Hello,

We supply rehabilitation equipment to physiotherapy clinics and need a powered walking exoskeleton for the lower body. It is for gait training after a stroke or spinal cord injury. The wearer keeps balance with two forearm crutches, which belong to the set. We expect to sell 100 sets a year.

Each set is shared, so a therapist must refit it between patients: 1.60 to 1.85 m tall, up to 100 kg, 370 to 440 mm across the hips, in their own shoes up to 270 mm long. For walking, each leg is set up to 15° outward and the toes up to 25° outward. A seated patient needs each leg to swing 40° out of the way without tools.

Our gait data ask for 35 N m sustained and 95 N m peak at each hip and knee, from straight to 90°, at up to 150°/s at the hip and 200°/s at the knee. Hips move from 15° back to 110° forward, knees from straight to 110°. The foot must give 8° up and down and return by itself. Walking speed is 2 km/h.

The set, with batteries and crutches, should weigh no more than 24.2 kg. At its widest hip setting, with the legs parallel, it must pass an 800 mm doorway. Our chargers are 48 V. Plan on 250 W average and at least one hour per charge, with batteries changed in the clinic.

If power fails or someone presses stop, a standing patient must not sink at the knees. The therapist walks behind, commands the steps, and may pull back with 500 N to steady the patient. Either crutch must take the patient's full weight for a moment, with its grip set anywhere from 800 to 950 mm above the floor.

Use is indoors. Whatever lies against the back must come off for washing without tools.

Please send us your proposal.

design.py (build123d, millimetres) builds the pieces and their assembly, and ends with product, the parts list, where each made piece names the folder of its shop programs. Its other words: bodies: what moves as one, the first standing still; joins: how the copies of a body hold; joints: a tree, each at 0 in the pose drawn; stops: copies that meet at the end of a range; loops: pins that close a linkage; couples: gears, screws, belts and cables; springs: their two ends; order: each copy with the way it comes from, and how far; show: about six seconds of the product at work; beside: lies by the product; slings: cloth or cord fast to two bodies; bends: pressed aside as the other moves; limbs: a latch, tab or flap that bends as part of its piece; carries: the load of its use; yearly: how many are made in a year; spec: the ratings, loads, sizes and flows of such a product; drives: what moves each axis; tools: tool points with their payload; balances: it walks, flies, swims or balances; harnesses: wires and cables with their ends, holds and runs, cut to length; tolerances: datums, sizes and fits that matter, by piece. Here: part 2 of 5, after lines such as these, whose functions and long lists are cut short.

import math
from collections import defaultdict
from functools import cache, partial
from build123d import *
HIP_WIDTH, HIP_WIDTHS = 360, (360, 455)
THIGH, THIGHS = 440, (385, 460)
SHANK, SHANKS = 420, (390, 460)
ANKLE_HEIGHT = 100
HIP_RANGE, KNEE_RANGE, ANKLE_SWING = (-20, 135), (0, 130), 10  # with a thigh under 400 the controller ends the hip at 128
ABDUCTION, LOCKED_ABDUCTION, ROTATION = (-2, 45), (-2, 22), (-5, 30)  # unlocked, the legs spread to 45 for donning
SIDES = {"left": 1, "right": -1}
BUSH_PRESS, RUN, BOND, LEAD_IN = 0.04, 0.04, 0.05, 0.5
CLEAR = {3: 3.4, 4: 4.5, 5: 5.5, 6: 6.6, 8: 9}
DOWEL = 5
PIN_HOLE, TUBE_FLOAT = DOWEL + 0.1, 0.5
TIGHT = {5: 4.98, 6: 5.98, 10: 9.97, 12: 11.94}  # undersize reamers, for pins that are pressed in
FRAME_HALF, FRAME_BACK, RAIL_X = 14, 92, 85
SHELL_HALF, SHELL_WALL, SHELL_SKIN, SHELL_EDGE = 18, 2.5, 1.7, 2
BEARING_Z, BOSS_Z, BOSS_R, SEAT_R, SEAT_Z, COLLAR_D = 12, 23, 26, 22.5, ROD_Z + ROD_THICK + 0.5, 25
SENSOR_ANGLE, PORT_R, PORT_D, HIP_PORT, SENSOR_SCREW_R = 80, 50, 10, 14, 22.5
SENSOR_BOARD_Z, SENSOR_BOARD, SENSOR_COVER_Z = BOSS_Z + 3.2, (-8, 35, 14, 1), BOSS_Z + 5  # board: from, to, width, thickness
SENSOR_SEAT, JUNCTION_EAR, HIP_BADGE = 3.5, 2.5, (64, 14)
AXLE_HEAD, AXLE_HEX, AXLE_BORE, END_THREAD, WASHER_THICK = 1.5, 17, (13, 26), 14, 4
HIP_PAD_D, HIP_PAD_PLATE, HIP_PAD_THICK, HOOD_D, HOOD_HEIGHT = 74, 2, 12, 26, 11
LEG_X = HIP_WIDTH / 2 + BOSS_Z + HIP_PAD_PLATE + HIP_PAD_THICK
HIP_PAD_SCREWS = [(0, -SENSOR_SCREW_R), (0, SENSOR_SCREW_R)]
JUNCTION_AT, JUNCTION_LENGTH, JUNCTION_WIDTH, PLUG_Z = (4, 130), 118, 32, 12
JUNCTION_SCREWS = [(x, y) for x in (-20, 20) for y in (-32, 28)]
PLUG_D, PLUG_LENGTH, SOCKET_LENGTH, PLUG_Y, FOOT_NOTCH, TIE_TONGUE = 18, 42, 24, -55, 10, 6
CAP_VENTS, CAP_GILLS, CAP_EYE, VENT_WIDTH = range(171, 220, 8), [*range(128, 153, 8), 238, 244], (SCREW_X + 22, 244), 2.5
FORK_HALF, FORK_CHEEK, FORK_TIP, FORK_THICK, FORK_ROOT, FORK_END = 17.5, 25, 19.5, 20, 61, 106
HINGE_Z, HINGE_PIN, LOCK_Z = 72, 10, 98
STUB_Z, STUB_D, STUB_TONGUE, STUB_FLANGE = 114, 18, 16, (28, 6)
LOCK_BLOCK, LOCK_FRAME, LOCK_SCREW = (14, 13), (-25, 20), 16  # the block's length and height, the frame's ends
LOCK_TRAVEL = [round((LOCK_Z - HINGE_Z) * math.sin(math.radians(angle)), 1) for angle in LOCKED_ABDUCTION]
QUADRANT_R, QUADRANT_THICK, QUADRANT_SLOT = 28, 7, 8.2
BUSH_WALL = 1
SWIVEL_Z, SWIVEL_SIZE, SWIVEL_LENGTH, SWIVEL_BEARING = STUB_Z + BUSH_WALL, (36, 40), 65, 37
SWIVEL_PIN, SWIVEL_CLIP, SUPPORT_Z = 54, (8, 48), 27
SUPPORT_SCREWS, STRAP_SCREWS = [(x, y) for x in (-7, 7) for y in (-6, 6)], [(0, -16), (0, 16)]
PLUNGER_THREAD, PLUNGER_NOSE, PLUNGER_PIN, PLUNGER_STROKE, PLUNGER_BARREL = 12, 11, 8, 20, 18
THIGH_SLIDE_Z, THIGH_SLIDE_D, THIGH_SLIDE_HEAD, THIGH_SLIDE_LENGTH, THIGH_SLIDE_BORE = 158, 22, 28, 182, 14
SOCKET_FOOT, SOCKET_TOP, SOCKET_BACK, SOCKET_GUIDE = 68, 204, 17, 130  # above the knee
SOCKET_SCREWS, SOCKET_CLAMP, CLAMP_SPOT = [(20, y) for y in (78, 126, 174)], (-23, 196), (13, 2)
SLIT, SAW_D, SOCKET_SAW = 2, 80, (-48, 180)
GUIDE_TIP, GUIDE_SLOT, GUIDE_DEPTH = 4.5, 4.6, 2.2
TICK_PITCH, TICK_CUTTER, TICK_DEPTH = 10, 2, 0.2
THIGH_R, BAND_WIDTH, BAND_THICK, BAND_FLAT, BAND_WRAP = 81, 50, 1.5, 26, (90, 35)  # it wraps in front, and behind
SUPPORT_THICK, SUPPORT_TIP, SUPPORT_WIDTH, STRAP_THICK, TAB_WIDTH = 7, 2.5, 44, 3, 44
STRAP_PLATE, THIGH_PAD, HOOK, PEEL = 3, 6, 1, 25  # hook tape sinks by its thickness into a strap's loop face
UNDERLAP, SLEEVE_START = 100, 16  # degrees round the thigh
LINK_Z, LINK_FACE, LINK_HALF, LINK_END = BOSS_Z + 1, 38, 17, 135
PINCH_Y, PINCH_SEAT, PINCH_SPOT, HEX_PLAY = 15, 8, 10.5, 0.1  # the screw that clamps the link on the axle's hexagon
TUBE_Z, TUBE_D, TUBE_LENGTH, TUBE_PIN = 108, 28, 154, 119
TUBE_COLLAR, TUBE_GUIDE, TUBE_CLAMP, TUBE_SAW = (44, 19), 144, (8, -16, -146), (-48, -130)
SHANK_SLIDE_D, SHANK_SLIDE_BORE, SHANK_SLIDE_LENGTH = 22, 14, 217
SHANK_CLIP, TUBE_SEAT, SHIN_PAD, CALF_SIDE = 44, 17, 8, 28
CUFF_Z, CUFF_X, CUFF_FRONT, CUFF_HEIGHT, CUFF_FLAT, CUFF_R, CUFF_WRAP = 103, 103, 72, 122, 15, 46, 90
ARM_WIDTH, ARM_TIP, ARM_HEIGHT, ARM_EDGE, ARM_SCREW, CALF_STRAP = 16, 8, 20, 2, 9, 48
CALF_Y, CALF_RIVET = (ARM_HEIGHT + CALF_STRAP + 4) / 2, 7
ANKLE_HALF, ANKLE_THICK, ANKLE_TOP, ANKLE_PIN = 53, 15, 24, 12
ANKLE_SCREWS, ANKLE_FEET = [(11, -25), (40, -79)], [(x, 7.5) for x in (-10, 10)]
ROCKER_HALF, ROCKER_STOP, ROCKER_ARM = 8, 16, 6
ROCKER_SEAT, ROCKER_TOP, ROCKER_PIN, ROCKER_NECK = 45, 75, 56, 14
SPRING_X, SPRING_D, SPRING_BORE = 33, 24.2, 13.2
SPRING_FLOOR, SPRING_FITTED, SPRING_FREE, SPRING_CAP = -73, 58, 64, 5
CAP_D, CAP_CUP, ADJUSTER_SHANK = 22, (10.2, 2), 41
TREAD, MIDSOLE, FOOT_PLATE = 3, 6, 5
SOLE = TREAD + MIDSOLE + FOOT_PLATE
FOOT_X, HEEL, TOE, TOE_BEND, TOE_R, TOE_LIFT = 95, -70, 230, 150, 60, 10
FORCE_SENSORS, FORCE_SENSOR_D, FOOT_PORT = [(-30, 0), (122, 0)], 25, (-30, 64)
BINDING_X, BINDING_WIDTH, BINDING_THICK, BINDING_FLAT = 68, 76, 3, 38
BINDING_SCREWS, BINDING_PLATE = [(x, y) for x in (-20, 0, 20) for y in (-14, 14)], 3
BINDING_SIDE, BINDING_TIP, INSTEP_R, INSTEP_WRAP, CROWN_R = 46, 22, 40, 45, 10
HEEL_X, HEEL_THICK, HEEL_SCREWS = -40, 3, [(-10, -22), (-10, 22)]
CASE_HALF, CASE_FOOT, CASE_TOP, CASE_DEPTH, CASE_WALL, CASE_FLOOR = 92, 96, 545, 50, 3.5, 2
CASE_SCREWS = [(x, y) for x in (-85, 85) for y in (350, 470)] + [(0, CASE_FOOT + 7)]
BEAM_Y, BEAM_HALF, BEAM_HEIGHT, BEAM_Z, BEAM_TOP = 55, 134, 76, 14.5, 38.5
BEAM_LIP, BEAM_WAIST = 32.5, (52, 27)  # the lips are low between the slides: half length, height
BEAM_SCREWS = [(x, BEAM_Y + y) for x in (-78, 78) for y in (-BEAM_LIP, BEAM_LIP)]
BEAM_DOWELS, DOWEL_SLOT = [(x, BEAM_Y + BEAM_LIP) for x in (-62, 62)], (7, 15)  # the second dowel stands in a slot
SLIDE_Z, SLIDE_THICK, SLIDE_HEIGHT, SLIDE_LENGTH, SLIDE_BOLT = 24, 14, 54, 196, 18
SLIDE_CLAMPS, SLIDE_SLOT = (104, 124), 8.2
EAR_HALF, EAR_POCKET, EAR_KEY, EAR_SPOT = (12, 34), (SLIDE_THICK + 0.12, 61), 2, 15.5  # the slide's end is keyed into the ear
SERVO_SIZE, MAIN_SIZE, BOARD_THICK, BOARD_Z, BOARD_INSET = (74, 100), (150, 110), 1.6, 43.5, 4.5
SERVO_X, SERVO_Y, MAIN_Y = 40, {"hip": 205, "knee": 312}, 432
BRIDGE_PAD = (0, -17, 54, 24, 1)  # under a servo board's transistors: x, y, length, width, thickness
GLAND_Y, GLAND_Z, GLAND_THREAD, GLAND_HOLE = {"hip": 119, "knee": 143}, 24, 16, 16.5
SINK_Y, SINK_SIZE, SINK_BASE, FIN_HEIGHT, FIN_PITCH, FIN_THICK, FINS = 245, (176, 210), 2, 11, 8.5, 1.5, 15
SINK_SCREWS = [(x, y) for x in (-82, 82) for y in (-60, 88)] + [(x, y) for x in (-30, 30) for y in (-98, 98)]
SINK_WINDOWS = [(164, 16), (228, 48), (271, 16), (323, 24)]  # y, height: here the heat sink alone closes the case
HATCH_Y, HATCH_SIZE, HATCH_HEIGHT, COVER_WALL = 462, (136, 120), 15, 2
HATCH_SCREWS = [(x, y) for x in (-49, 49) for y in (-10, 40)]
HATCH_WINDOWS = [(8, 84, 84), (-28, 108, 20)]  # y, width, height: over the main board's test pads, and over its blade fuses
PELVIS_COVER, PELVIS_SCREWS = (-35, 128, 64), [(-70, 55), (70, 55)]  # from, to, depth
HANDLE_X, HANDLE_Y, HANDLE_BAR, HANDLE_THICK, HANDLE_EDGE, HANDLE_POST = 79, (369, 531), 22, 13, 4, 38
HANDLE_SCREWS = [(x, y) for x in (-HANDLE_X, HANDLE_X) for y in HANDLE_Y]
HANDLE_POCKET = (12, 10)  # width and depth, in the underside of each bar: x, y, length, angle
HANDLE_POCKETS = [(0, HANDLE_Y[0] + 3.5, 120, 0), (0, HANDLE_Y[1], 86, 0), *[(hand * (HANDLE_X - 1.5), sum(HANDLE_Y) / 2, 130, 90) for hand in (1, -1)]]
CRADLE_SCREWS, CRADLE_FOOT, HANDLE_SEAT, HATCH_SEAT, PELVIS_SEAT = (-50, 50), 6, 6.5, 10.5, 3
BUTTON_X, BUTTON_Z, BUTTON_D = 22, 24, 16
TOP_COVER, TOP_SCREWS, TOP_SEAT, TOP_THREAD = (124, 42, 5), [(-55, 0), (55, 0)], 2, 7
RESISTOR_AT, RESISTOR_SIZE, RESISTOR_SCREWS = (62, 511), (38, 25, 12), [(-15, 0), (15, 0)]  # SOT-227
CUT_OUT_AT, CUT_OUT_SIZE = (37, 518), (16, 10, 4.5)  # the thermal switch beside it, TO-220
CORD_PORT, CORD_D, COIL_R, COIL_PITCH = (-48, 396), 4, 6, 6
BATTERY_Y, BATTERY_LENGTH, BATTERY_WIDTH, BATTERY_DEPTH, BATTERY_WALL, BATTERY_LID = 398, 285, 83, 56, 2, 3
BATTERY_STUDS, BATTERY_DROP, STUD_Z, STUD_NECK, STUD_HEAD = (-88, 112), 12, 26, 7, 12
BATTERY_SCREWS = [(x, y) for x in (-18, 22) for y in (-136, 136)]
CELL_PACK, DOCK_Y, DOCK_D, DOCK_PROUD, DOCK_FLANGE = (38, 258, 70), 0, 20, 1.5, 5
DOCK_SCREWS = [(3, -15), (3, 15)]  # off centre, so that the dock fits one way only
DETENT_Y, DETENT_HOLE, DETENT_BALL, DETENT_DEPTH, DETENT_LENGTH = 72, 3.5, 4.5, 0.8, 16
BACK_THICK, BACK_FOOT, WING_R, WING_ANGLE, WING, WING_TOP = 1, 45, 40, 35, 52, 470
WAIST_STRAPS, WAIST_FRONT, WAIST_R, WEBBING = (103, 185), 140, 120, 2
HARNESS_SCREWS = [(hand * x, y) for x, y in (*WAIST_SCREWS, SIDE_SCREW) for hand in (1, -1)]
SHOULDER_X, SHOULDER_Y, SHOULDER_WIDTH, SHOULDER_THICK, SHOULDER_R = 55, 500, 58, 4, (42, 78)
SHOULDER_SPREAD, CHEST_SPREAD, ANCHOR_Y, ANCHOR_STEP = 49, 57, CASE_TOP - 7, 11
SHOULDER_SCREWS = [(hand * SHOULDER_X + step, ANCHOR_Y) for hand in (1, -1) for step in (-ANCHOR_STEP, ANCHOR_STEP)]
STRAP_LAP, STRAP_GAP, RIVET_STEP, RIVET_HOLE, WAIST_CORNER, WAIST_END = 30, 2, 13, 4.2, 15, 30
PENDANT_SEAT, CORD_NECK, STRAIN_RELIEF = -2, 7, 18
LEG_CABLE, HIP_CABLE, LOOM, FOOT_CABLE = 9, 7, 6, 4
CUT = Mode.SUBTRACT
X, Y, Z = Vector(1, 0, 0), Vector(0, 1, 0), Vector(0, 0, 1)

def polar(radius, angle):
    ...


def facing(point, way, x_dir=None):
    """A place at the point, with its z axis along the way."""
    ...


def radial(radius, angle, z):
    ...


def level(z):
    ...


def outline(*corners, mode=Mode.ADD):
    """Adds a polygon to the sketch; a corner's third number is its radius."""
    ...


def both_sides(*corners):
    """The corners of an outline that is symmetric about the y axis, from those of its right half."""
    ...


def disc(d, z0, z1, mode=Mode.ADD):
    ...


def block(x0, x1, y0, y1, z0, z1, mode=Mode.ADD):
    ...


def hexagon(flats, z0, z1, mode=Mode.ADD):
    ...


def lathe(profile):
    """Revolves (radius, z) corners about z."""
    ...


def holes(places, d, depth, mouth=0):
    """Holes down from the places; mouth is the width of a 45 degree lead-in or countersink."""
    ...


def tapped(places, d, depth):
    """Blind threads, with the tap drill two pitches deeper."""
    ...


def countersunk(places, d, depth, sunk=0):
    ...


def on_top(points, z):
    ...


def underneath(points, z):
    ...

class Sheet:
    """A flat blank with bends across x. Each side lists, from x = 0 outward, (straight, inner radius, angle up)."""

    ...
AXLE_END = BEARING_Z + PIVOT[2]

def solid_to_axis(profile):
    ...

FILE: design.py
def make_sensor_cover():
    """Holds the angle sensor over the axle's magnet; its tail covers the lead's way into the housing."""
    start, _, width, _ = SENSOR_BOARD
    with BuildPart() as part:
        with BuildSketch(level(SHELL_HALF)) as plan:
            Circle(BOSS_R)
            SlotCenterPoint((PORT_R / 2, 0), (PORT_R, 0), width + 5)
            fillet([v for v in plan.vertices() if 0 < v.X < BOSS_R], 8)
        extrude(amount=SENSOR_COVER_Z - SHELL_HALF)
        fillet(part.edges().group_by(Axis.Z)[-1], 1.5)
        disc(2 * BOSS_R + 0.6, SHELL_HALF, BOSS_Z, CUT)
        block(0, BOSS_R - 0.5, -BOSS_R, BOSS_R, SHELL_HALF, BOSS_Z, CUT)
        with BuildSketch(level(SHELL_HALF)):
            half = width / 2 + 0.2
            outline((start - 0.2, -half), (PORT_R + half, -half, 7), (PORT_R + half, half, 7), (start - 0.2, half))
        extrude(amount=SENSOR_BOARD_Z - SHELL_HALF, mode=CUT)
        disc(30, BOSS_Z, BOSS_Z + 1, CUT)
        with BuildSketch(level(BOSS_Z + SENSOR_SEAT)):
            with Locations((0, SENSOR_SCREW_R + 3), (0, -SENSOR_SCREW_R - 3)):
                SlotCenterToCenter(6, 6.4, rotation=90)
        extrude(amount=5, mode=CUT)
        holes(on_top([(0, SENSOR_SCREW_R), (0, -SENSOR_SCREW_R)], SENSOR_COVER_Z), CLEAR[3], 6)
    return part.part


def make_junction_cover():
    """Holds the leg cable's plug pair in two clips, on the outside of the knee housing."""
    half, end = JUNCTION_WIDTH / 2, JUNCTION_LENGTH / 2
    with BuildPart() as part:
        with BuildSketch(Plane.XZ):
            outline(*both_sides((half, 0), (half, 26, 14)))
        extrude(amount=end, both=True)
        fillet([e for e in part.edges() if abs(e.center().Y) > end - 0.1 and e.center().Z > 1], 4)
        with BuildSketch(Plane.XZ):
            outline(*both_sides((half - 2, 0), (half - 2, 24, 12)))
        extrude(amount=end - 3, both=True, mode=CUT)
        for y in (PLUG_Y + 10, PLUG_Y + PLUG_LENGTH + 10):
            block(-4, 4, y, y + 8, PLUG_Z, 24.5)
            with Locations(facing((0, y, PLUG_Z), Y)):
                disc(PLUG_D + 3.2, 0, 8)
            block(3 - half, half - 3, y, y + 8, 0, PLUG_Z - 3, CUT)
        with Locations(facing((0, 0, PLUG_Z), Y)):
            disc(PLUG_D, 3 - end, end - 3, CUT)
        stop = PLUG_Y + PLUG_LENGTH + SOCKET_LENGTH + 0.3
        block(-2.5, 2.5, stop, stop + 3, PLUG_Z + PLUG_D / 2 - 1.5, 24.5)
        with BuildSketch(Plane.XZ.offset(end)):
            outline(*both_sides((7, -1), (7, PLUG_Z + 8, 7)))
            with Locations((-FOOT_NOTCH, 0), (FOOT_NOTCH, 0)):
                outline(*both_sides((3.2, -1), (3.2, TIE_TONGUE, 2.6)))
        extrude(amount=-4, mode=CUT)
        with BuildSketch(level(TIE_TONGUE)):  # the foot cable is tied to one of these tongues
            with Locations((-FOOT_NOTCH, -end), (FOOT_NOTCH, -end)):
                outline(*both_sides((3, -10, 1), (3, -8), (2, -8), (2, 1)))
        extrude(amount=2)
        with BuildSketch():
            for x, y in JUNCTION_SCREWS:
                root, tip = math.copysign(half - 1, x), x + math.copysign(4.5, x)
                outline((root, y - 5), (tip, y - 5, 4), (tip, y + 5, 4), (root, y + 5))
        extrude(amount=JUNCTION_EAR)
        holes(on_top(JUNCTION_SCREWS, 26), 9.4, 26 - JUNCTION_EAR)
        holes(on_top(JUNCTION_SCREWS, JUNCTION_EAR), CLEAR[3], JUNCTION_EAR)
    return part.part


def make_hip_pad_plate():
    """Backs the cushion. Under its hood the hip cable, lying flat on the shell, curves down through the lined port"""
    face, roof = SHELL_HALF - BOSS_Z, SHELL_HALF - BOSS_Z + HOOD_HEIGHT
    with BuildPart() as part:
        with Locations((PORT_R, 0)):
            disc(HOOD_D, face, roof)
        fillet(part.edges().group_by(Axis.Z)[-1], 1.2)
        with BuildSketch():
            Circle(HIP_PAD_D / 2)
            SlotCenterPoint((PORT_R / 2, 0), (PORT_R, 0), HOOD_D - 4)
        extrude(amount=HIP_PAD_PLATE)
        with BuildSketch(Plane.XZ):
            with Locations((PORT_R, 0)):
                outline(*both_sides((HIP_CABLE / 2 + 1.5, face), (HIP_CABLE / 2 + 1.5, roof - 1.5, 4)))
        extrude(amount=HOOD_D, both=True, mode=CUT)
        with Locations((PORT_R, 0)):
            disc(HIP_PORT - 0.4, FRAME_HALF - BOSS_Z - 0.5, face)
            disc(HIP_PORT - 2.4, FRAME_HALF - BOSS_Z - 0.5, 0, CUT)
        holes(on_top(HIP_PAD_SCREWS, HIP_PAD_PLATE), CLEAR[3], HIP_PAD_PLATE)
    return part.part


def hip_cushion():
    """Firm closed-cell foam. The cables and their clips lie 7 or more below its face."""
    with BuildSketch() as blank:
        Circle(HIP_PAD_D / 2)
        with Locations(*HIP_PAD_SCREWS):
            Circle(4.5, mode=CUT)
    return Sheet(HIP_PAD_THICK, ends=(HIP_PAD_D / 2, HIP_PAD_D / 2)).cut(blank)


# ==== Thigh
STUB_LENGTH = SWIVEL_BEARING + 2 * BUSH_WALL + 0.1
STUB_PROFILE = [((STUB_D - RUN) / 2 - 0.3, -STUB_LENGTH), ((STUB_D - RUN) / 2, 1 - STUB_LENGTH), ((STUB_D - RUN) / 2, 0)]
LOCK_ENDS = [facing((x, 0, STUB_Z - LOCK_Z + 1), X * x) for x in LOCK_FRAME]
QUADRANT_HOLES = {hand: polar(QUADRANT_R, hand * sum(ROTATION) / 2) for hand in SIDES.values()}


def make_swivel_stub():
    """Hinges in the hip link and carries the swivel. Its two top flats end the abduction; the lock block lies in its window. x runs outward."""
    hinge, half, (inner, outer), lock = STUB_Z - HINGE_Z, FORK_THICK / 2, LOCK_FRAME, LOCK_ENDS[0].position.Z
    (length, height), flange, rim = LOCK_BLOCK, STUB_FLANGE[0] / 2, lock + 10

    def flat(x, angle, reach):
        return x, hinge + (reach - x * math.sin(math.radians(angle))) / math.cos(math.radians(angle))

    with BuildPart() as part:
        lathe(solid_to_axis(STUB_PROFILE))
        with BuildSketch():
            outline((-flange, -flange, flange), (QUADRANT_R + 7, -flange, 8), (QUADRANT_R + 7, flange, 8), (-flange, flange, flange))
        extrude(amount=STUB_FLANGE[1])
        for reach, thick in ((HINGE_Z - FORK_ROOT, STUB_TONGUE - 6.4), (7.5, STUB_TONGUE)):
            ridge = polar(reach / math.cos(math.radians((ABDUCTION[1] - ABDUCTION[0]) / 2)), 90 - sum(ABDUCTION) / 2)
            with BuildSketch(Plane.XZ):
                outline((inner, STUB_FLANGE[1]), (0, STUB_FLANGE[1]), (outer + 3, 1), (outer + 3, STUB_FLANGE[1]), (outer, STUB_FLANGE[1], 2.2), (outer, rim, 6), (half, hinge - 1, 3.2),
                        flat(half, ABDUCTION[1], reach), (ridge[0], hinge + ridge[1], reach), flat(-half, ABDUCTION[0], reach), (-half, rim, 5.5), (inner, rim, 3))
            extrude(amount=thick / 2, both=True)
        with BuildSketch(Plane.XZ):
            with Locations((-sum(LOCK_TRAVEL) / 2, lock)):
                RectangleRounded(length + LOCK_TRAVEL[1] - LOCK_TRAVEL[0], height + 0.2, 2.2)
        extrude(amount=STUB_TONGUE / 2, both=True, mode=CUT)
        holes(LOCK_ENDS, 8, LOCK_SCREW)
        holes([facing((0, STUB_TONGUE / 2, hinge), Y)], HINGE_PIN + BOND, STUB_TONGUE)
        holes(on_top(QUADRANT_HOLES.values(), STUB_FLANGE[1]), 8, STUB_FLANGE[1])
        tapped(underneath([(0, 0)], -STUB_LENGTH), 6, END_THREAD)
    return part.part


def make_lock_block():
    """The plunger passes through it. Two set screws move it along the stub's window, and so set the angle at which the leg locks"""
    with BuildPart() as part:
        with BuildSketch():
            RectangleRounded(*LOCK_BLOCK, 2.4)
            SlotCenterToCenter(2, PLUNGER_PIN + RUN, rotation=90, mode=CUT)
        extrude(amount=STUB_TONGUE / 2, both=True)
    return part.part


def make_swivel_housing():
    """The slot in its quadrant takes the clamp screw, and ends the rotation."""
    (width, depth), swing, face = SWIVEL_SIZE, ROTATION[1] - ROTATION[0], BUSH_WALL - QUADRANT_THICK
    with BuildPart() as part:
        with BuildSketch():
            RectangleRounded(width, depth, 9)
        extrude(amount=-SWIVEL_LENGTH)
        with BuildSketch(level(face)):
            outline((0, -depth / 2), (QUADRANT_R + 9, -depth / 2, 14), (QUADRANT_R + 9, depth / 2, 14), (0, depth / 2))
            SlotArc(Edge.make_three_point_arc(*[polar(QUADRANT_R, k * swing / 2) for k in (-1, 0, 1)]), QUADRANT_SLOT, mode=CUT)
        extrude(amount=QUADRANT_THICK)
        block(-width, width / 2, -depth, depth, 0, BUSH_WALL, CUT)
        bottom = underneath([(0, 0)], -SWIVEL_LENGTH)
        holes([Pos(0, 0, 0)], STUB_D + 2 * BUSH_WALL, SWIVEL_LENGTH, 0.3)
        holes(bottom, 26.5, SWIVEL_LENGTH - SWIVEL_BEARING)
        holes(bottom, THIGH_SLIDE_HEAD, SWIVEL_Z + SWIVEL_LENGTH - THIGH_SLIDE_Z + TUBE_FLOAT, LEAD_IN)
        holes([facing((width / 2, way * SWIVEL_CLIP[0], -SWIVEL_CLIP[1]), X) for way in (1, -1)], 4, width / 2)
        holes([facing((-width / 2, y, z - SUPPORT_Z), -X) for y, z in SUPPORT_SCREWS], 5, width / 2)
        holes([facing((0, depth / 2, -SWIVEL_PIN), Y)], TIGHT[DOWEL], depth)
    return part.part


def slide(profile, bore, d, ticks, slot):
    """A telescope's inner tube, with the slot for the guide screw. Its short, round ticks lie in front, where a step presses the wall."""
    with BuildPart() as part:
        lathe([(bore / 2, profile[0][1]), *profile, (bore / 2, profile[-1][1])])
        with BuildSketch(Plane.YZ):
            with Locations(*[(TICK_DEPTH - (d + TICK_CUTTER) / 2, z) for z in ticks]):
                Circle(TICK_CUTTER / 2)
        extrude(amount=d / 4, both=True, mode=CUT)
        with BuildSketch(Plane((0, d / 2 - GUIDE_DEPTH, sum(slot) / 2), x_dir=Z, z_dir=Y)):
            SlotCenterToCenter(abs(slot[1] - slot[0]), GUIDE_SLOT)
        extrude(amount=GUIDE_DEPTH, mode=CUT)
    return part.part


THIGH_NECK = THIGH_SLIDE_Z - SWIVEL_Z - SWIVEL_LENGTH
THIGH_SLIDE = [((THIGH_SLIDE_D - RUN) / 2 - 1, -THIGH_SLIDE_LENGTH), ((THIGH_SLIDE_D - RUN) / 2, 1 - THIGH_SLIDE_LENGTH), ((THIGH_SLIDE_D - RUN) / 2, THIGH_NECK),
               ((THIGH_SLIDE_HEAD - BOND) / 2, THIGH_NECK + 2), ((THIGH_SLIDE_HEAD - BOND) / 2, -0.3), (THIGH_SLIDE_HEAD / 2 - 0.3, 0)]
THIGH_TICKS = [THIGH_SLIDE_Z + SOCKET_TOP - length for length in range(THIGHS[1], THIGHS[0], -TICK_PITCH)]
THIGH_SLOT = [THIGH_SLIDE_Z + SOCKET_GUIDE - length for length in THIGHS]


def make_thigh_slide():
    with BuildPart() as part:
        add(slide(THIGH_SLIDE, THIGH_SLIDE_BORE, THIGH_SLIDE_D, THIGH_TICKS, THIGH_SLOT))
        holes([radial(THIGH_SLIDE_HEAD, 90, THIGH_SLIDE_Z - SWIVEL_Z - SWIVEL_PIN)], PIN_HOLE, 2 * THIGH_SLIDE_HEAD)
    return part.part


def make_thigh_socket():
    """x points forward and y up the thigh from the knee."""
    lug = SOCKET_CLAMP[0] - 8
    bays = [corner for (_, low), (_, high) in zip(SOCKET_SCREWS, SOCKET_SCREWS[1:]) for corner in ((25, low + 5, 3), (14, low + 5, 5.5), (14, high - 5, 5.5), (25, high - 5, 3))]
    with BuildPart() as part:
        with BuildSketch():
            outline((-SOCKET_BACK, SOCKET_FOOT, 1), (25, SOCKET_FOOT, 5), *bays, (25, 180, 3), (16, 180, 5.5), (16, SOCKET_TOP, 2), (lug, SOCKET_TOP, 6),
                    (lug, SOCKET_TOP - 16, 6), (-SOCKET_BACK, SOCKET_TOP - 16, 5.5))
        extrude(amount=FRAME_HALF, both=True)
        holes([facing((0, SOCKET_TOP, 0), Y)], THIGH_SLIDE_D, SOCKET_TOP - SOCKET_FOOT, LEAD_IN)
        holes(on_top(SOCKET_SCREWS, FRAME_HALF), 4, 2 * FRAME_HALF)
        holes(on_top([SOCKET_CLAMP], FRAME_HALF), CLEAR[6], 2 * FRAME_HALF)
        holes(on_top([SOCKET_CLAMP], FRAME_HALF), *CLAMP_SPOT)
        holes([facing((-SOCKET_BACK, SOCKET_GUIDE, 0), -X)], 6, SOCKET_BACK)
        with BuildSketch():
            SlotCenterPoint((SOCKET_SAW[0], SOCKET_TOP), SOCKET_SAW, SAW_D)
        extrude(amount=SLIT / 2, both=True, mode=CUT)
    return part.part


def make_thigh_support():
    """A band that tapers from its seat to both ends. z runs from the seat toward the thigh."""
    middle = SUPPORT_THICK + THIGH_R

    def on_band(way, angle, thick):
        x, z = polar(THIGH_R + thick, angle - 90)
        return way * (BAND_FLAT / 2 + x), middle + z

    with BuildPart() as part:
        with BuildSketch(Plane.XZ):
            with BuildLine():
                for way, wrap in zip((1, -1), BAND_WRAP):
                    TangentArc(on_band(way, 0, 0), on_band(way, wrap, 0), tangent=(way, 0))
                    TangentArc(on_band(way, 0, SUPPORT_THICK), on_band(way, wrap, SUPPORT_TIP), tangent=(way, 0))
                    Line(on_band(way, wrap, 0), on_band(way, wrap, SUPPORT_TIP))
                for thick in (0, SUPPORT_THICK):
                    Line(on_band(1, 0, thick), on_band(-1, 0, thick))
            make_face()
        extrude(amount=SUPPORT_WIDTH / 2, both=True)
        countersunk(on_top(SUPPORT_SCREWS, SUPPORT_THICK), 5, SUPPORT_THICK)
        holes(on_top(STRAP_SCREWS, SUPPORT_THICK), 4, SUPPORT_THICK)
    return part.part


def strap_plate():
    """Clamps the thigh strap to the support"""
    return Sheet(STRAP_PLATE, ends=(BAND_FLAT / 2,) * 2).strip(SUPPORT_WIDTH, 5)


def make_strap_plate():
    with BuildPart() as part:
        extrude(strap_plate().blank, amount=STRAP_PLATE)
        countersunk(on_top(STRAP_SCREWS, STRAP_PLATE), 4, STRAP_PLATE)
    return part.part


def thigh_pad():
    return Sheet(THIGH_PAD, ends=(BAND_FLAT,) * 2).strip(BAND_WIDTH + 6, 8)


def thigh_strap():
    """Lines the support and closes round the thigh. Its outside is loop pile. The front end runs on under the rear one, so the whole hook tape holds up to a girth of 690."""
    half, bend, (cos, sin) = (BAND_FLAT / 2, THIGH_R - STRAP_THICK, 180), STRAP_THICK, polar(1, 30)
    ramp = (STRAP_THICK + 1 - 3 * bend * (1 - cos)) / sin
    rest = BAND_FLAT / 2 - 3 * bend * sin - ramp * cos
    front = [half, (BAND_FLAT / 2, bend, 30), (ramp, bend, -30), (rest, THIGH_R - 2 * STRAP_THICK - 1, UNDERLAP)]
    return Sheet(STRAP_THICK, front, [half], (4, 4)).strip(BAND_WIDTH + 6, 3, STRAP_SCREWS, CLEAR[4])


SUPPORT_R = ((THIGH_R + SUPPORT_TIP) ** 2 + (THIGH_R + SUPPORT_THICK) ** 2) / (2 * (THIGH_R + SUPPORT_THICK))  # the outside of the support's front arm


def support_sleeve():
    """Pads the support's front arm. On a slim thigh the tab hooks onto its loop pile."""
    return Sheet(STRAP_THICK, [(5, SUPPORT_R, BAND_WRAP[0] - SLEEVE_START)], ends=(8, 0)).strip(BAND_WIDTH + 6, 4)


def thigh_tab():
    """Sewn to the strap's rear end; its hook tape lies along the front end."""
    return Sheet(WEBBING, [(BAND_FLAT / 2, THIGH_R, 72)], [(BAND_FLAT / 2, THIGH_R, 40)], (6, 6)).strip(TAB_WIDTH, 5)


def make_hook_tape(flat, radius, angle, tail):
    """Lies inside a tab or strap of that inner radius."""
    return Sheet(HOOK, [(flat - STRAP_GAP, radius - HOOK, angle)], ends=(tail, 0)).strip(TAB_WIDTH - 6, 1).bent()


# ==== Shank
PINCH = facing((PINCH_SEAT, PINCH_Y, (LINK_Z + LINK_FACE) / 2), X)


def make_shank_link():
    """x runs fore and aft, y up the shank, z outward from the leg's middle plane."""
    with BuildPart() as part:
        with BuildSketch(level(-LINK_HALF)):
            outline(*both_sides((LINK_HALF, -LINK_END, 2), (LINK_HALF, -56, 40), (BOSS_R + 5, BOSS_R, BOSS_R)))
        extrude(amount=LINK_HALF + LINK_FACE)
        with BuildSketch(Plane.YZ):
            outline((40, LINK_Z), (40, LINK_FACE), (-66, LINK_FACE, 15), (-86, LINK_HALF, 11), (-150, LINK_HALF), (-150, -LINK_HALF), (-94, -LINK_HALF, 15), (-57, LINK_Z, 11))
        extrude(amount=40, both=True, mode=Mode.INTERSECT)
        disc(COLLAR_D, AXLE_END, LINK_Z)
        hexagon(AXLE_HEX, AXLE_END, LINK_FACE, CUT)
        block(-SLIT / 2, SLIT / 2, 0, BOSS_R, AXLE_END, LINK_FACE, CUT)
        holes([PINCH * Pos(0, 0, BOSS_R)], PINCH_SPOT, BOSS_R)
        holes([PINCH], CLEAR[6], PINCH_SEAT)
        holes([PINCH], 6, PINCH_SEAT + BOSS_R + 5)
        holes([facing((0, -LINK_END, 0), -Y)], TUBE_D, LINK_END - TUBE_Z + TUBE_FLOAT, LEAD_IN)
        holes([Pos(0, -TUBE_PIN, LINK_HALF)], TIGHT[DOWEL], 2 * LINK_HALF)
        tapped(on_top([(-ARM_SCREW, -CUFF_Z), (ARM_SCREW, -CUFF_Z)], LINK_HALF), 6, 16)
        holes([Pos(0, -SHANK_CLIP, LINK_FACE)], 4, LINK_FACE - LINK_Z)
    return part.part


TUBE_OUTSIDE = [(TUBE_COLLAR[0] / 2 - 1, -TUBE_LENGTH), (TUBE_COLLAR[0] / 2, 1 - TUBE_LENGTH), (TUBE_COLLAR[0] / 2, TUBE_COLLAR[1] - TUBE_LENGTH),
                ((TUBE_D - BOND) / 2, TUBE_COLLAR[1] + 10 - TUBE_LENGTH), ((TUBE_D - BOND) / 2, -LEAD_IN), (TUBE_D / 2 - LEAD_IN, 0)]


def make_shank_tube():
    seat, clamp_y, clamp_z = TUBE_CLAMP
    with BuildPart() as part:
        lathe(solid_to_axis(TUBE_OUTSIDE))
        holes(underneath([(0, 0)], -TUBE_LENGTH), SHANK_SLIDE_D, TUBE_LENGTH)
        with BuildSketch(Plane.YZ.offset(seat), Plane.YZ.offset(-seat - 20)):
            outline((-30, -TUBE_LENGTH - 10), (clamp_y + 5.5, -TUBE_LENGTH - 10), (clamp_y + 5.5, clamp_z + 8, 4.2), (-30, clamp_z + 8))
        extrude(amount=20, mode=CUT)
        holes([facing((seat, clamp_y, clamp_z), X)], CLEAR[6], 2 * seat)
        holes([radial(TUBE_D, 0, TUBE_Z - TUBE_PIN)], PIN_HOLE, 2 * TUBE_D)
        guide = [radial(TUBE_COLLAR[0] / 2, 90, -TUBE_GUIDE)]
        holes(guide, 11, TUBE_COLLAR[0] / 2 - TUBE_SEAT)
        holes(guide, 6, TUBE_COLLAR[0] / 2)
        with BuildSketch(Plane.YZ):
            SlotCenterPoint((TUBE_SAW[0], -TUBE_LENGTH), TUBE_SAW, SAW_D)
        extrude(amount=SLIT / 2, both=True, mode=CUT)
    return part.part


SHANK_SLIDE = [(SHANK_SLIDE_D / 2 - LEAD_IN, 0), ((SHANK_SLIDE_D - RUN) / 2, LEAD_IN), ((SHANK_SLIDE_D - RUN) / 2, SHANK_SLIDE_LENGTH - 1), (SHANK_SLIDE_D / 2 - 1, SHANK_SLIDE_LENGTH)]
SHANK_TICKS = [length - TUBE_Z - TUBE_LENGTH - ROCKER_SEAT for length in range(SHANKS[0], SHANKS[1] + 1, TICK_PITCH)]
SHANK_SLOT = [length - TUBE_Z - TUBE_GUIDE - ROCKER_SEAT for length in SHANKS]


def make_shank_slide():
    with BuildPart() as part:
        add(slide(SHANK_SLIDE, SHANK_SLIDE_BORE, SHANK_SLIDE_D, SHANK_TICKS, SHANK_SLOT))
        holes([radial(SHANK_SLIDE_D, 0, ROCKER_PIN - ROCKER_SEAT)], PIN_HOLE, 2 * SHANK_SLIDE_D)
    return part.part


def make_cuff_arm():
    """Reaches from the outside of the shank link round the front of the shin."""
    outer, front, end = LINK_HALF + ARM_WIDTH, -CUFF_FRONT - ARM_WIDTH + 2, -CUFF_X - CUFF_FLAT
    with BuildPart() as part:
        with BuildSketch():
            outline((LINK_HALF, LINK_HALF + 2, 3), (LINK_HALF, -CUFF_FRONT, 54), (end, -CUFF_FRONT, 3), (end, -CUFF_FRONT - ARM_TIP, 3), (outer, front, 67), (outer, LINK_HALF + 2, 3))
        extrude(amount=ARM_HEIGHT / 2, both=True)
        fillet(part.edges().filter_by(Plane.XY), ARM_EDGE)
        holes([facing((outer, y, 0), X) for y in (-ARM_SCREW, ARM_SCREW)], CLEAR[6], ARM_WIDTH)
        holes([facing((x - CUFF_X, -CUFF_FRONT, 0), Y) for x in (-ARM_SCREW, ARM_SCREW)], 4, ARM_WIDTH)
    return part.part


def shin_shell():
    side = [(CUFF_FLAT, CUFF_R, CUFF_WRAP)]
    sheet = Sheet(BAND_THICK, side, side, (2 * CALF_RIVET,) * 2)
    with BuildSketch() as blank:
        add(sheet.strip(CUFF_HEIGHT, 7, calf_rivets(sheet), RIVET_HOLE).blank)
        with Locations((-ARM_SCREW, 0), (ARM_SCREW, 0)):
            Circle(CLEAR[4] / 2, mode=CUT)
    return sheet.cut(blank)


def calf_rivets(sheet):
    return [(sheet.x1 - CALF_RIVET, y + step) for y in (-CALF_Y, CALF_Y) for step in (-RIVET_STEP, RIVET_STEP)]


def shin_pad():
    side = [(CUFF_FLAT, CUFF_R - SHIN_PAD, CUFF_WRAP)]
    return Sheet(SHIN_PAD, side, side, (16, 16)).strip(CUFF_HEIGHT + 10, 10)


def calf_tab():
    """Closes a calf strap over the shin shell with hook tape."""
    side = [(CUFF_FLAT, CUFF_R + BAND_THICK + STRAP_THICK, 60)]
    return Sheet(WEBBING, side, side, (6, 6)).strip(TAB_WIDTH, 5)


def calf_strap():
    """One end is riveted to the shin shell, the other carries the tab. Its outside is loop pile."""
    side = [(CUFF_FLAT, CUFF_R + BAND_THICK, 90), (CALF_SIDE, CUFF_R + BAND_THICK, 90)]
    sheet = Sheet(STRAP_THICK, side, side, (CUFF_FLAT - 0.5,) * 2)
    x = list(sheet.stages(-1))[1][1] + CALF_RIVET
    return sheet.strip(CALF_STRAP, 3, [(x, -RIVET_STEP), (x, RIVET_STEP)], RIVET_HOLE)


# ==== Ankle and foot
def make_ankle_half():
    """Two of these, face to face, make the ankle box. x runs fore and aft and y up from the pivot."""
    bottom, inner, outer = SOLE - ANKLE_HEIGHT, SPRING_X - 15.4, SPRING_X + 15.4  # a pocket's round corners centre its spring's foot
    cheek, wall = ROCKER_HALF + BUSH_WALL + 0.1, ANKLE_HALF - SHELL_WALL
    with BuildPart() as part:
        with BuildSketch():
            outline(*both_sides((ANKLE_HALF, bottom, 3), (ANKLE_HALF, 12, 6), (18, ANKLE_TOP, 20)))
        extrude(amount=ANKLE_THICK)
        fillet(part.edges().group_by(Axis.Z)[-1], SHELL_EDGE)
        block(-SPRING_X, SPRING_X, -ROCKER_STOP, 40, 0, cheek, CUT)
        with BuildSketch():
            outline((inner, SPRING_FLOOR, 3.2), (outer, SPRING_FLOOR, 3.2), (wall, SPRING_FLOOR + 20, 20), (wall, 40), (inner, 40))
            mirror(about=Plane.YZ)
            outline(*both_sides((inner - 3, SPRING_FLOOR, 5.5), (inner - 3, -33, 5.5)))
        extrude(amount=ANKLE_THICK - SHELL_SKIN, mode=CUT)
        holes(underneath([(0, 0)], cheek), ANKLE_PIN + 2 * BUSH_WALL, ANKLE_THICK, 0.3)
        countersunk(on_top(ANKLE_SCREWS, ANKLE_THICK), 4, ANKLE_THICK)
        holes(on_top([(-x, y) for x, y in ANKLE_SCREWS], ANKLE_THICK), 4, ANKLE_THICK)
        holes([facing((x, bottom, z), -Y) for x, z in ANKLE_FEET], 5, SPRING_FLOOR - bottom + 3)
    return part.part


def make_ankle_rocker():
    """The end of the shank: its arms press on the springs, and its keel ends the swing."""
    keel = ROCKER_STOP / math.cos(math.radians(ANKLE_SWING))
    heel = (20, 20 * math.tan(math.radians(ANKLE_SWING)) - keel, 1)
    with BuildPart() as part:
        with BuildSketch():
            outline(*both_sides((0, -keel, ROCKER_STOP), heel, (22, -ROCKER_ARM, 4), (SPRING_X + 9, -ROCKER_ARM, 2), (SPRING_X + 9, ROCKER_ARM, 2),
                                (ROCKER_NECK, ROCKER_ARM, 9), (ROCKER_NECK, ROCKER_TOP, 1)))
        extrude(amount=ROCKER_NECK, both=True)
        for way in (1, -1):
            block(-60, 60, -30, ANKLE_TOP + 8, way * ROCKER_HALF, way * ROCKER_NECK, CUT)
        holes([Pos(0, 0, ROCKER_HALF)], TIGHT[ANKLE_PIN], 2 * ROCKER_HALF, 0.3)
        holes([Pos(0, ROCKER_PIN, ROCKER_NECK)], TIGHT[DOWEL], 2 * ROCKER_NECK)
        holes([facing((0, ROCKER_TOP, 0), Y)], SHANK_SLIDE_D, ROCKER_TOP - ROCKER_SEAT + TUBE_FLOAT, LEAD_IN)
        holes([facing((x, ROCKER_ARM, 0), Y) for x in (-SPRING_X, SPRING_X)], 10, 2 * ROCKER_ARM)
    return part.part


SPRING_CAP_PROFILE = [(5.5, -6), (6.25, -5), (6.25, 0), (CAP_D / 2, 0), (CAP_D / 2, SPRING_CAP)]


def make_spring_cap():
    with BuildPart() as part:
        lathe(solid_to_axis(SPRING_CAP_PROFILE))
        holes([Pos(0, 0, SPRING_CAP)], *CAP_CUP)
    return part.part


def sole_layer(hand, thick, top):
    """The outline that tread, midsole and foot plate share, with the toe turned up. hand: 1 left, -1 right."""
    tab = FOOT_X + ANKLE_THICK + 2
    corners = [(HEEL, -42, 38), (50, -42, 150), (120, -55, 100), (TOE, -55, 54), (TOE, 55, 54), (80, 55, 20), (ANKLE_HALF + 3, tab, 8),
               (-ANKLE_HALF - 2, tab, 5), (-ANKLE_HALF - 2, 50, 20), (HEEL, 30, 30)]
    sheet = Sheet(thick, [(TOE_BEND, TOE_R + SOLE - top, TOE_LIFT)], ends=(TOE - TOE_BEND, -HEEL))
    with BuildSketch() as blank:
        outline(*[(x, hand * y, r) for x, y, r in corners])
        if top < SOLE:  # the ankle's screws come out through the soft layers
            with Locations(*ankle_feet(hand)):
                Circle(6, mode=CUT)
    return sheet.cut(blank)


def tread(hand):
    return sole_layer(hand, TREAD, TREAD)


def midsole(hand):
    """Windows for the force sensors and channels for their leads"""
    sheet = sole_layer(hand, MIDSOLE, TREAD + MIDSOLE)
    (heel, _), (toe, _) = FORCE_SENSORS
    with BuildSketch() as blank:
        add(sheet.blank)
        with Locations(*FORCE_SENSORS):
            Circle(FORCE_SENSOR_D / 2 + 1, mode=CUT)
        corners = [(heel, -4), (toe, -4), (toe, 4), (heel + 40, 4, 10), (heel + 7, FOOT_PORT[1] + 7, 5), (heel - 7, FOOT_PORT[1] + 7, 5), (heel - 7, 0)]
        outline(*[(c[0], hand * c[1], *c[2:]) for c in corners], mode=CUT)
    return sheet.cut(blank)


def foot_plate(hand):
    sheet = sole_layer(hand, FOOT_PLATE, SOLE)
    with BuildSketch() as blank:
        add(sheet.blank)
        with Locations((FOOT_PORT[0], hand * FOOT_PORT[1])):
            Circle(PORT_D / 2, mode=CUT)
    return sheet.cut(blank)


FOOT_THREADS = [(BINDING_X + x, y) for x, y in BINDING_SCREWS] + [(HEEL_X - x, y) for x, y in HEEL_SCREWS]


def ankle_feet(hand):
    return [(x, hand * FOOT_X + way * z) for x, z in ANKLE_FEET for way in (1, -1)]


def make_foot_plate(hand):
    with BuildPart() as part:
        add(foot_plate(hand).bent())
        holes(on_top(FOOT_THREADS, FOOT_PLATE), 4, FOOT_PLATE)
        countersunk(underneath(ankle_feet(hand), 0), 5, FOOT_PLATE)
    return part.part

def heel_cup():
    """x runs backward."""
    sheet = Sheet(HEEL_THICK, [(22, 5, 90)], ends=(46, 24))
    with BuildSketch() as blank:
        add(sheet.strip(60, 14, HEEL_SCREWS, CLEAR[4]).blank)
        with Locations((sheet.x1 - 22, 0)):
            RectangleRounded(22, 22, 6, mode=CUT)
    return sheet.cut(blank)


def shoe_binding():
    side = [(BINDING_FLAT, 10, 90), (BINDING_SIDE, INSTEP_R, INSTEP_WRAP)]
    return Sheet(BINDING_THICK, side, side, (BINDING_TIP, BINDING_TIP)).strip(BINDING_WIDTH, 20, [(y, x) for x, y in BINDING_SCREWS], CLEAR[4])


def instep_strap():
    """Runs from the buckle on the crown to one wing of the binding; z points down."""
    tip = shoe_binding().place(shoe_binding().x1, 0).position
    slope = 90 - INSTEP_WRAP
    side = [(tip.X - polar(CROWN_R, slope)[1] - STRAP_GAP, CROWN_R, slope)]
    return Sheet(WEBBING, side, ends=(BINDING_TIP, 0)).strip(25)


def binding_plate():
    return Sheet(BINDING_PLATE, ends=(32, 32)).strip(2 * BINDING_FLAT - 6, 5)


def make_binding_plate():
    with BuildPart() as part:
        extrude(binding_plate().blank, amount=BINDING_PLATE)
        countersunk(on_top(BINDING_SCREWS, BINDING_PLATE), 4, BINDING_PLATE)
    return part.part


# ==== Pack
def board_holes(size):
    return [(x * (size[0] / 2 - BOARD_INSET), y * (size[1] / 2 - BOARD_INSET)) for x in (-1, 1) for y in (-1, 1)]


def on_floor(x, y):
    """A board's place in the case: its parts face the wearer."""
    return Pos(x, y, BOARD_Z) * Rot(0, 180, 0)


def on_wall(hand, y, z):
    return facing((-hand * CASE_HALF, y, z), X * -hand, Z)


SERVO_PLACES = {(side, joint): on_floor(-hand * SERVO_X, y) for side, hand in SIDES.items() for joint, y in SERVO_Y.items()}
MAIN_PLACE, RESISTOR, CUT_OUT = on_floor(0, MAIN_Y), on_floor(*RESISTOR_AT), on_floor(*CUT_OUT_AT)
TOP = facing((0, CASE_TOP, BUTTON_Z), Y, X)


def make_torso_case():
    """A tray that opens toward the wearer, with two tongues for the pelvis beam."""
    floor, inner = CASE_DEPTH - CASE_FLOOR, CASE_HALF - CASE_WALL
    posts = [place * Pos(p) for place in SERVO_PLACES.values() for p in board_holes(SERVO_SIZE)] + [MAIN_PLACE * Pos(p) for p in board_holes(MAIN_SIZE)]
    threads = [(x, SINK_Y + y) for x, y in SINK_SCREWS] + [(x, HATCH_Y + y) for x, y in HATCH_SCREWS]
    bosses = [(x, y) for x, y in threads if abs(x) < MAIN_SIZE[0] / 2 and SINK_Y < y < MAIN_Y + MAIN_SIZE[1] / 2]
    with BuildPart() as part:
        with BuildSketch():
            outline(*both_sides((CASE_HALF, CASE_FOOT), (CASE_HALF, CASE_TOP, 12)))
        extrude(amount=CASE_DEPTH)
        with BuildSketch(level(BEAM_TOP)):
            tip = BEAM_Y - BEAM_HEIGHT / 2 - 2
            outline(*both_sides((56, BEAM_Y + 26, 12), (62, tip, 6), (CASE_HALF, tip, 8), (CASE_HALF, CASE_FOOT)))
        extrude(amount=CASE_DEPTH - BEAM_TOP)
        with BuildSketch() as room:
            outline(*both_sides((inner, CASE_FOOT + CASE_WALL), (inner, CASE_TOP - CASE_WALL)))
            with Locations(*CASE_SCREWS, *HARNESS_SCREWS, *[(x, BATTERY_Y + y) for x in (-inner, inner) for y in BATTERY_STUDS]):
                Circle(5.5, mode=CUT)
            with Locations((-SHOULDER_X, ANCHOR_Y), (SHOULDER_X, ANCHOR_Y)):
                SlotCenterToCenter(2 * ANCHOR_STEP, 11, mode=CUT)
            walls = (CASE_FOOT + CASE_WALL, CASE_TOP - CASE_WALL)
            fillet([v for v in room.vertices() if abs(abs(v.X) - inner) < 1e-4 or min(abs(v.Y - y) for y in walls) < 1e-4], 8.5)
        extrude(amount=BOARD_Z, mode=CUT)
        # Pockets give room under the boards, and leave lands for their screws and transistors.
        with BuildSketch(level(BOARD_Z)):
            for place, (length, width) in [(p, SERVO_SIZE) for p in SERVO_PLACES.values()] + [(MAIN_PLACE, MAIN_SIZE)]:
                x, y, land = length / 2 + 1, width / 2 + 1, 2 * BOARD_INSET + 1
                with Locations((place.position.X, place.position.Y)):
                    outline(*both_sides((x - land, -y, 5.5), (x - land, land - y, 4), (x, land - y, 5.5), (x, y - land, 5.5), (x - land, y - land, 4), (x - land, y, 5.5)))
            with Locations(*[(p.position.X, p.position.Y + BRIDGE_PAD[1]) for p in SERVO_PLACES.values()]):
                RectangleRounded(*BRIDGE_PAD[2:4], 3, mode=CUT)
            with Locations(*bosses):
                Circle(5, mode=CUT)
            outline(*both_sides((inner - 1, CASE_FOOT + 14, 9), (inner - 1, SINK_Y - SINK_SIZE[1] / 2, 9)))
            outline((-70, 508, 6), (16, 508, 6), (16, ANCHOR_Y - 7, 6), (-70, ANCHOR_Y - 7, 6))
        extrude(amount=floor - BOARD_Z, mode=CUT)
        with BuildSketch(level(BOARD_Z)):
            with Locations(*[(p.position.X, p.position.Y + BRIDGE_PAD[1]) for p in SERVO_PLACES.values()]):
                Rectangle(*BRIDGE_PAD[2:4])
            with Locations(*bosses):
                Circle(6)
        extrude(amount=BRIDGE_PAD[4], mode=CUT)
        with BuildSketch(level(BOARD_Z)):
            for y, width, height in HATCH_WINDOWS:
                with Locations((0, HATCH_Y + y)):
                    RectangleRounded(width, height, 9)
            for y, height in SINK_WINDOWS:
                with Locations((-SERVO_X, y), (SERVO_X, y)):
                    RectangleRounded(BRIDGE_PAD[2], height, 5.5)
        extrude(amount=CASE_DEPTH - BOARD_Z, mode=CUT)
        holes([*posts, CUT_OUT], 3, CASE_DEPTH - BOARD_Z)
        holes(on_top(threads, CASE_DEPTH), 4, CASE_DEPTH - BOARD_Z)
        tapped(on_top([(x, y) for x, y in threads if y in WAIST_STRAPS], CASE_DEPTH), 4, 8)  # these run on into the straps' bosses
        holes(on_top(HANDLE_SCREWS, CASE_DEPTH), CLEAR[6], CASE_DEPTH - BOARD_Z)
        holes(on_top([CORD_PORT], CASE_DEPTH), CORD_NECK, CASE_DEPTH - BOARD_Z)
        for points, d in ((BEAM_SCREWS, CLEAR[6]), (BEAM_DOWELS, TIGHT[DOWEL]), (PELVIS_SCREWS, 4)):
            holes(on_top(points, CASE_DEPTH), d, CASE_DEPTH - BEAM_TOP)
        tapped(underneath(CASE_SCREWS + SHOULDER_SCREWS, 0), 4, 9)
        tapped(underneath(HARNESS_SCREWS, 0), 5, 14)
        holes([RESISTOR * Pos(p) for p in RESISTOR_SCREWS], 4, CASE_DEPTH - BOARD_Z)
        for hand in SIDES.values():
            holes([on_wall(hand, y, GLAND_Z) for y in GLAND_Y.values()], GLAND_HOLE, CASE_WALL + 1)
            holes([on_wall(hand, BATTERY_Y + y, STUD_Z) for y in BATTERY_STUDS], 5, 10)
            holes([on_wall(hand, BATTERY_Y + DOCK_Y, STUD_Z)], DOCK_D, CASE_WALL + 1)
            countersunk([on_wall(hand, BATTERY_Y + DOCK_Y, STUD_Z) * Pos(p) for p in DOCK_SCREWS], 3, CASE_WALL + 1, 0.1)
            holes([on_wall(hand, BATTERY_Y + DETENT_Y, STUD_Z)], 8, DETENT_LENGTH)
        holes([TOP * Pos(x, 0) for x in (-BUTTON_X, BUTTON_X)], BUTTON_D, CASE_WALL)
        tapped([TOP * Pos(p) for p in TOP_SCREWS], 4, TOP_THREAD)
    return part.part


def make_pelvis_beam():
    with BuildPart() as part:
        with BuildSketch(level(BEAM_Z)):
            with Locations((0, BEAM_Y)):
                RectangleRounded(2 * BEAM_HALF, BEAM_HEIGHT, 6)
                RectangleRounded(184, 40, 12, mode=CUT)
        extrude(amount=BEAM_TOP - BEAM_Z)
        block(-BEAM_HALF, BEAM_HALF, BEAM_Y - SLIDE_HEIGHT / 2, BEAM_Y + SLIDE_HEIGHT / 2, SLIDE_Z, BEAM_TOP, CUT)
        block(-BEAM_WAIST[0], BEAM_WAIST[0], BEAM_Y - BEAM_HEIGHT / 2, BEAM_Y + BEAM_HEIGHT / 2, BEAM_WAIST[1], BEAM_TOP, CUT)
        tapped(on_top(BEAM_SCREWS, BEAM_TOP), 6, 16)
        holes(on_top(BEAM_DOWELS[:1], BEAM_TOP), DOWEL, BEAM_TOP - BEAM_Z, 0.3)
        with BuildSketch(level(BEAM_TOP)):
            with Locations(BEAM_DOWELS[1]):
                SlotOverall(DOWEL_SLOT[0], DOWEL + RUN)
        extrude(amount=-DOWEL_SLOT[1], mode=CUT)
        holes(on_top([(hand * x, BEAM_Y) for x in SLIDE_CLAMPS for hand in (1, -1)], SLIDE_Z), 8, SLIDE_Z - BEAM_Z)
    return part.part


WIDTH_TRAVEL = [(width - HIP_WIDTH) / 2 for width in HIP_WIDTHS]


def make_width_slide():
    """x runs outward to the face that the hip housing is bolted to."""
    face = LEG_X - SHELL_HALF + EAR_KEY
    inner, outer = SLIDE_CLAMPS[0] - face - WIDTH_TRAVEL[1], SLIDE_CLAMPS[1] - face - WIDTH_TRAVEL[0]
    half = SLIDE_HEIGHT / 2 - 0.05
    with BuildPart() as part:
        with BuildSketch():
            outline((0, -half), (0, half), (-SLIDE_LENGTH, half, 4), (-SLIDE_LENGTH, -half, 4))
            SlotCenterPoint(((inner + outer) / 2, 0), (outer, 0), SLIDE_SLOT, mode=CUT)
            with Locations((22 - SLIDE_LENGTH, 0)):
                RectangleRounded(28, 34, 9, mode=CUT)
            with Locations((-46, 0)):
                RectangleRounded(34, 26, 9, mode=CUT)
        extrude(amount=SLIDE_THICK)
        with BuildSketch(level(SLIDE_THICK)):
            with Locations(*[((inner + outer) / 2, y) for y in (-15, 15)]):
                SlotCenterToCenter(outer - inner, 10)
        extrude(amount=-10, mode=CUT)
        tapped([facing((0, y, SLIDE_THICK / 2), X) for y in (-SLIDE_BOLT, SLIDE_BOLT)], 8, 17)
    return part.part


def make_heat_sink():
    with BuildPart() as part:
        with BuildSketch():
            RectangleRounded(*SINK_SIZE, 6)
        extrude(amount=SINK_BASE)
        with BuildSketch(level(SINK_BASE)):
            with GridLocations(FIN_PITCH, 0, FINS, 1):
                Rectangle(FIN_THICK, SINK_SIZE[1] - 30)
        extrude(amount=FIN_HEIGHT)
        holes(on_top(SINK_SCREWS, SINK_BASE), CLEAR[4], SINK_BASE)
    return part.part


def make_rear_cover():
    """The raised hatch over the main board's fuses and test pads."""
    width, height = HATCH_SIZE
    with BuildPart() as part:
        for wall, mode in ((0, Mode.ADD), (COVER_WALL, CUT)):
            for z, less in ((0, wall), (HATCH_HEIGHT - wall, 9 + wall)):
                x, y = width / 2 - less, height / 2 - less
                with BuildSketch(level(z)):
                    outline(*both_sides((x - 22, -y, 14), (x, -y + 36, 30), (x, y, 8)))
            loft(ruled=True, mode=mode)
            if not wall:
                fillet(part.edges().group_by(Axis.Z)[-1], 3)
        with Locations(*HATCH_SCREWS):
            disc(12, 0, HATCH_HEIGHT - 1)
        with Locations((0, 16)):
            disc(52, HATCH_HEIGHT, HATCH_HEIGHT + 1)
        with BuildSketch(level(HATCH_HEIGHT)):
            with Locations((0, -32)):
                SlotOverall(60, 9)
            with Locations((47, 8)):
                RectangleRounded(14, 18, 2)
        extrude(amount=1)
        with GridLocations(6, 0, 9, 1):  # the beeper sounds through these slots
            block(-VENT_WIDTH / 2, VENT_WIDTH / 2, height / 2 - 12, height / 2, 4, HATCH_HEIGHT - 6, CUT)
        holes(on_top(HATCH_SCREWS, HATCH_HEIGHT), 8.4, HATCH_HEIGHT - HATCH_SEAT)
        holes(on_top(HATCH_SCREWS, HATCH_HEIGHT), CLEAR[4], HATCH_HEIGHT)
    return part.part


def make_top_cover():
    """Stands round the two buttons, so that nothing leaning on the pack presses the power switch."""
    length, width, height = TOP_COVER
    with BuildPart() as part:
        with BuildSketch():
            RectangleRounded(length, width, 6)
        extrude(amount=height)
        fillet(part.edges().group_by(Axis.Z)[-1], 2.5)
        with BuildSketch(level(TOP_SEAT)):
            for x, y in TOP_SCREWS:
                SlotCenterPoint((1.2 * x, y), (x, y), 10)
        extrude(amount=height, mode=CUT)
        holes(on_top([(-BUTTON_X, 0), (BUTTON_X, 0)], height), BUTTON_D + 4, height, 1.5)
        holes(on_top(TOP_SCREWS, TOP_SEAT), CLEAR[4], TOP_SEAT)
    return part.part


def make_pelvis_cover():
    low, high, depth = PELVIS_COVER
    with BuildPart() as part:
        with BuildSketch(level(BEAM_Z)) as plan:
            outline(*both_sides((CASE_HALF - 22, low, 16), (CASE_HALF, 0, 30), (CASE_HALF, high, 6)))
        extrude(amount=depth - BEAM_Z)
        fillet(part.edges().group_by(Axis.Z)[-1], 4)
        with BuildSketch(level(BEAM_Z)):
            add(plan.sketch_local)
            offset(amount=-COVER_WALL)
        extrude(amount=depth - BEAM_Z - COVER_WALL, mode=CUT)
        block(-CASE_HALF, CASE_HALF, BEAM_Y - BEAM_HEIGHT / 2 - 3, high, 0, CASE_DEPTH, CUT)
        with Locations(*PELVIS_SCREWS):
            disc(13, CASE_DEPTH, depth - 1)
        holes(on_top(PELVIS_SCREWS, depth), 8.4, depth - CASE_DEPTH - PELVIS_SEAT)
        holes(on_top(PELVIS_SCREWS, depth), CLEAR[4], depth - CASE_DEPTH)
    return part.part


def make_handle():
    (low, high), half = HANDLE_Y, HANDLE_BAR / 2
    with BuildPart() as part:
        with BuildSketch():
            outline(*both_sides((0, low - half + 7, 300), (HANDLE_X + half + 1, low - half - 1, 18), (HANDLE_X + half - 4, (low + high) / 2, 300), (HANDLE_X + half + 1, high + half, 18)))
            outline(*both_sides((0, low + half + 4, 320), (HANDLE_X - half + 2, low + half - 2, 16), (HANDLE_X - half - 2, (low + high) / 2, 320), (HANDLE_X - half + 2, high - half, 16)), mode=CUT)
        extrude(amount=HANDLE_THICK)
        fillet(part.edges().filter_by(Plane.XY), HANDLE_EDGE)
        with BuildSketch():
            for x, y, length, angle in HANDLE_POCKETS:
                with Locations((x, y)):
                    SlotOverall(length, HANDLE_POCKET[0], rotation=angle)
        extrude(amount=HANDLE_POCKET[1], mode=CUT)
        holes(on_top(HANDLE_SCREWS, HANDLE_THICK), CLEAR[6], HANDLE_THICK)
        holes(on_top(HANDLE_SCREWS, HANDLE_THICK), 11, HANDLE_THICK - HANDLE_SEAT)
        tapped(on_top([(x, high) for x in CRADLE_SCREWS], HANDLE_THICK), 4, 9)
    return part.part


HANDLE_POST_PROFILE = [(9, 0), (9, 4), (6.5, HANDLE_POST)]


def make_handle_post():
    with BuildPart() as part:
        lathe(solid_to_axis(HANDLE_POST_PROFILE))
        holes([Pos(0, 0, HANDLE_POST)], 6, HANDLE_POST)
    return part.part


# ==== Batteries. x runs backward from the studs, y along the pack, z outward from the case's wall.
def battery_section(less):
    front, back, top = -STUD_Z + less, BATTERY_DEPTH - STUD_Z - less, BATTERY_WIDTH - less
    return [(front, BATTERY_LID), (back, BATTERY_LID), (back, top, 5 - less), (front + 14, top, 5 - less), (front, top - 26, 5 - less)]


def make_battery_case():
    end = BATTERY_LENGTH / 2
    with BuildPart() as part:
        with BuildSketch(Plane.XZ):
            outline(*battery_section(0))
        extrude(amount=end, both=True)
        fillet([e for e in part.edges() if abs(e.center().Y) > end - 0.1 and e.center().Z > BATTERY_LID + 1], 2.5)
        with BuildSketch(Plane.XZ):
            outline(*battery_section(BATTERY_WALL))
        extrude(amount=end - BATTERY_WALL, both=True, mode=CUT)
        block(BATTERY_DEPTH - STUD_Z - 0.8, BATTERY_DEPTH, -22, 22, BATTERY_LID + 2, BATTERY_LID + 13, CUT)  # finger recess
        with Locations(*BATTERY_SCREWS):
            block(-6.5, 6.5, -5, 5, BATTERY_LID, BATTERY_LID + 14)
        holes(underneath(BATTERY_SCREWS, BATTERY_LID), 2.3, 11)
    return part.part


def battery_lid():
    """Its keyholes are alike both ways, so that a pack fits either side. A ball plunger keeps it down on its studs"""
    with BuildSketch() as blank:
        with Locations((BATTERY_DEPTH / 2 - STUD_Z, 0)):
            RectangleRounded(BATTERY_DEPTH, BATTERY_LENGTH, 2.5)
        RectangleRounded(DOCK_D + 0.6, DOCK_D + 2 * BATTERY_DROP + 0.6, 4, mode=CUT)
        for y in BATTERY_STUDS:
            with Locations((0, y - BATTERY_DROP)):
                Circle(STUD_HEAD / 2 + 0.5, mode=CUT)
                SlotOverall(2 * BATTERY_DROP + STUD_NECK, STUD_NECK + 0.4, rotation=90, mode=CUT)
        with Locations((0, -DETENT_Y), (0, DETENT_Y)):
            Circle(DETENT_HOLE / 2, mode=CUT)
    return Sheet(BATTERY_LID, ends=(BATTERY_DEPTH - STUD_Z, STUD_Z)).cut(blank)


def make_battery_lid():
    with BuildPart() as part:
        extrude(battery_lid().blank, amount=BATTERY_LID)
        holes(underneath(BATTERY_SCREWS, 0), 3.2, BATTERY_LID, 1.5)
    return part.part


# ==== Harness. z points forward from the case's rim.
def back_layer(thick, below, top):
    side = [(CASE_HALF, WING_R + BACK_THICK - below - thick, WING_ANGLE)]
    sheet = Sheet(thick, side, side, (WING, WING))
    root = sheet.x1 - WING
    with BuildSketch() as blank:
        outline(*both_sides((sheet.x1, BACK_FOOT, 14), (sheet.x1, WING_TOP - 100, 80), (root + 16, WING_TOP, 20), (CASE_HALF - 1, WING_TOP), (CASE_HALF - 1, top, 12)))
    return sheet.cut(blank)


def back_plate():
    """Closes the case. Its wings only shape the pad."""
    sheet = back_layer(BACK_THICK, 0, CASE_TOP)
    with BuildSketch() as blank:
        add(sheet.blank)
        with Locations(*CASE_SCREWS, *SHOULDER_SCREWS):
            Circle(CLEAR[4] / 2, mode=CUT)
        with Locations(*HARNESS_SCREWS):
            Circle(CLEAR[5] / 2, mode=CUT)
        with Locations(*[(hand * (sheet.x1 - WING / 2), y) for hand in (1, -1) for y in range(95, 360, 86)]):
            RectangleRounded(WING - 18, 76, 8, mode=CUT)
        with Locations((0, (BACK_FOOT + CASE_FOOT) / 2 + 3)):
            RectangleRounded(160, 34, 8, mode=CUT)
    return sheet.cut(blank)
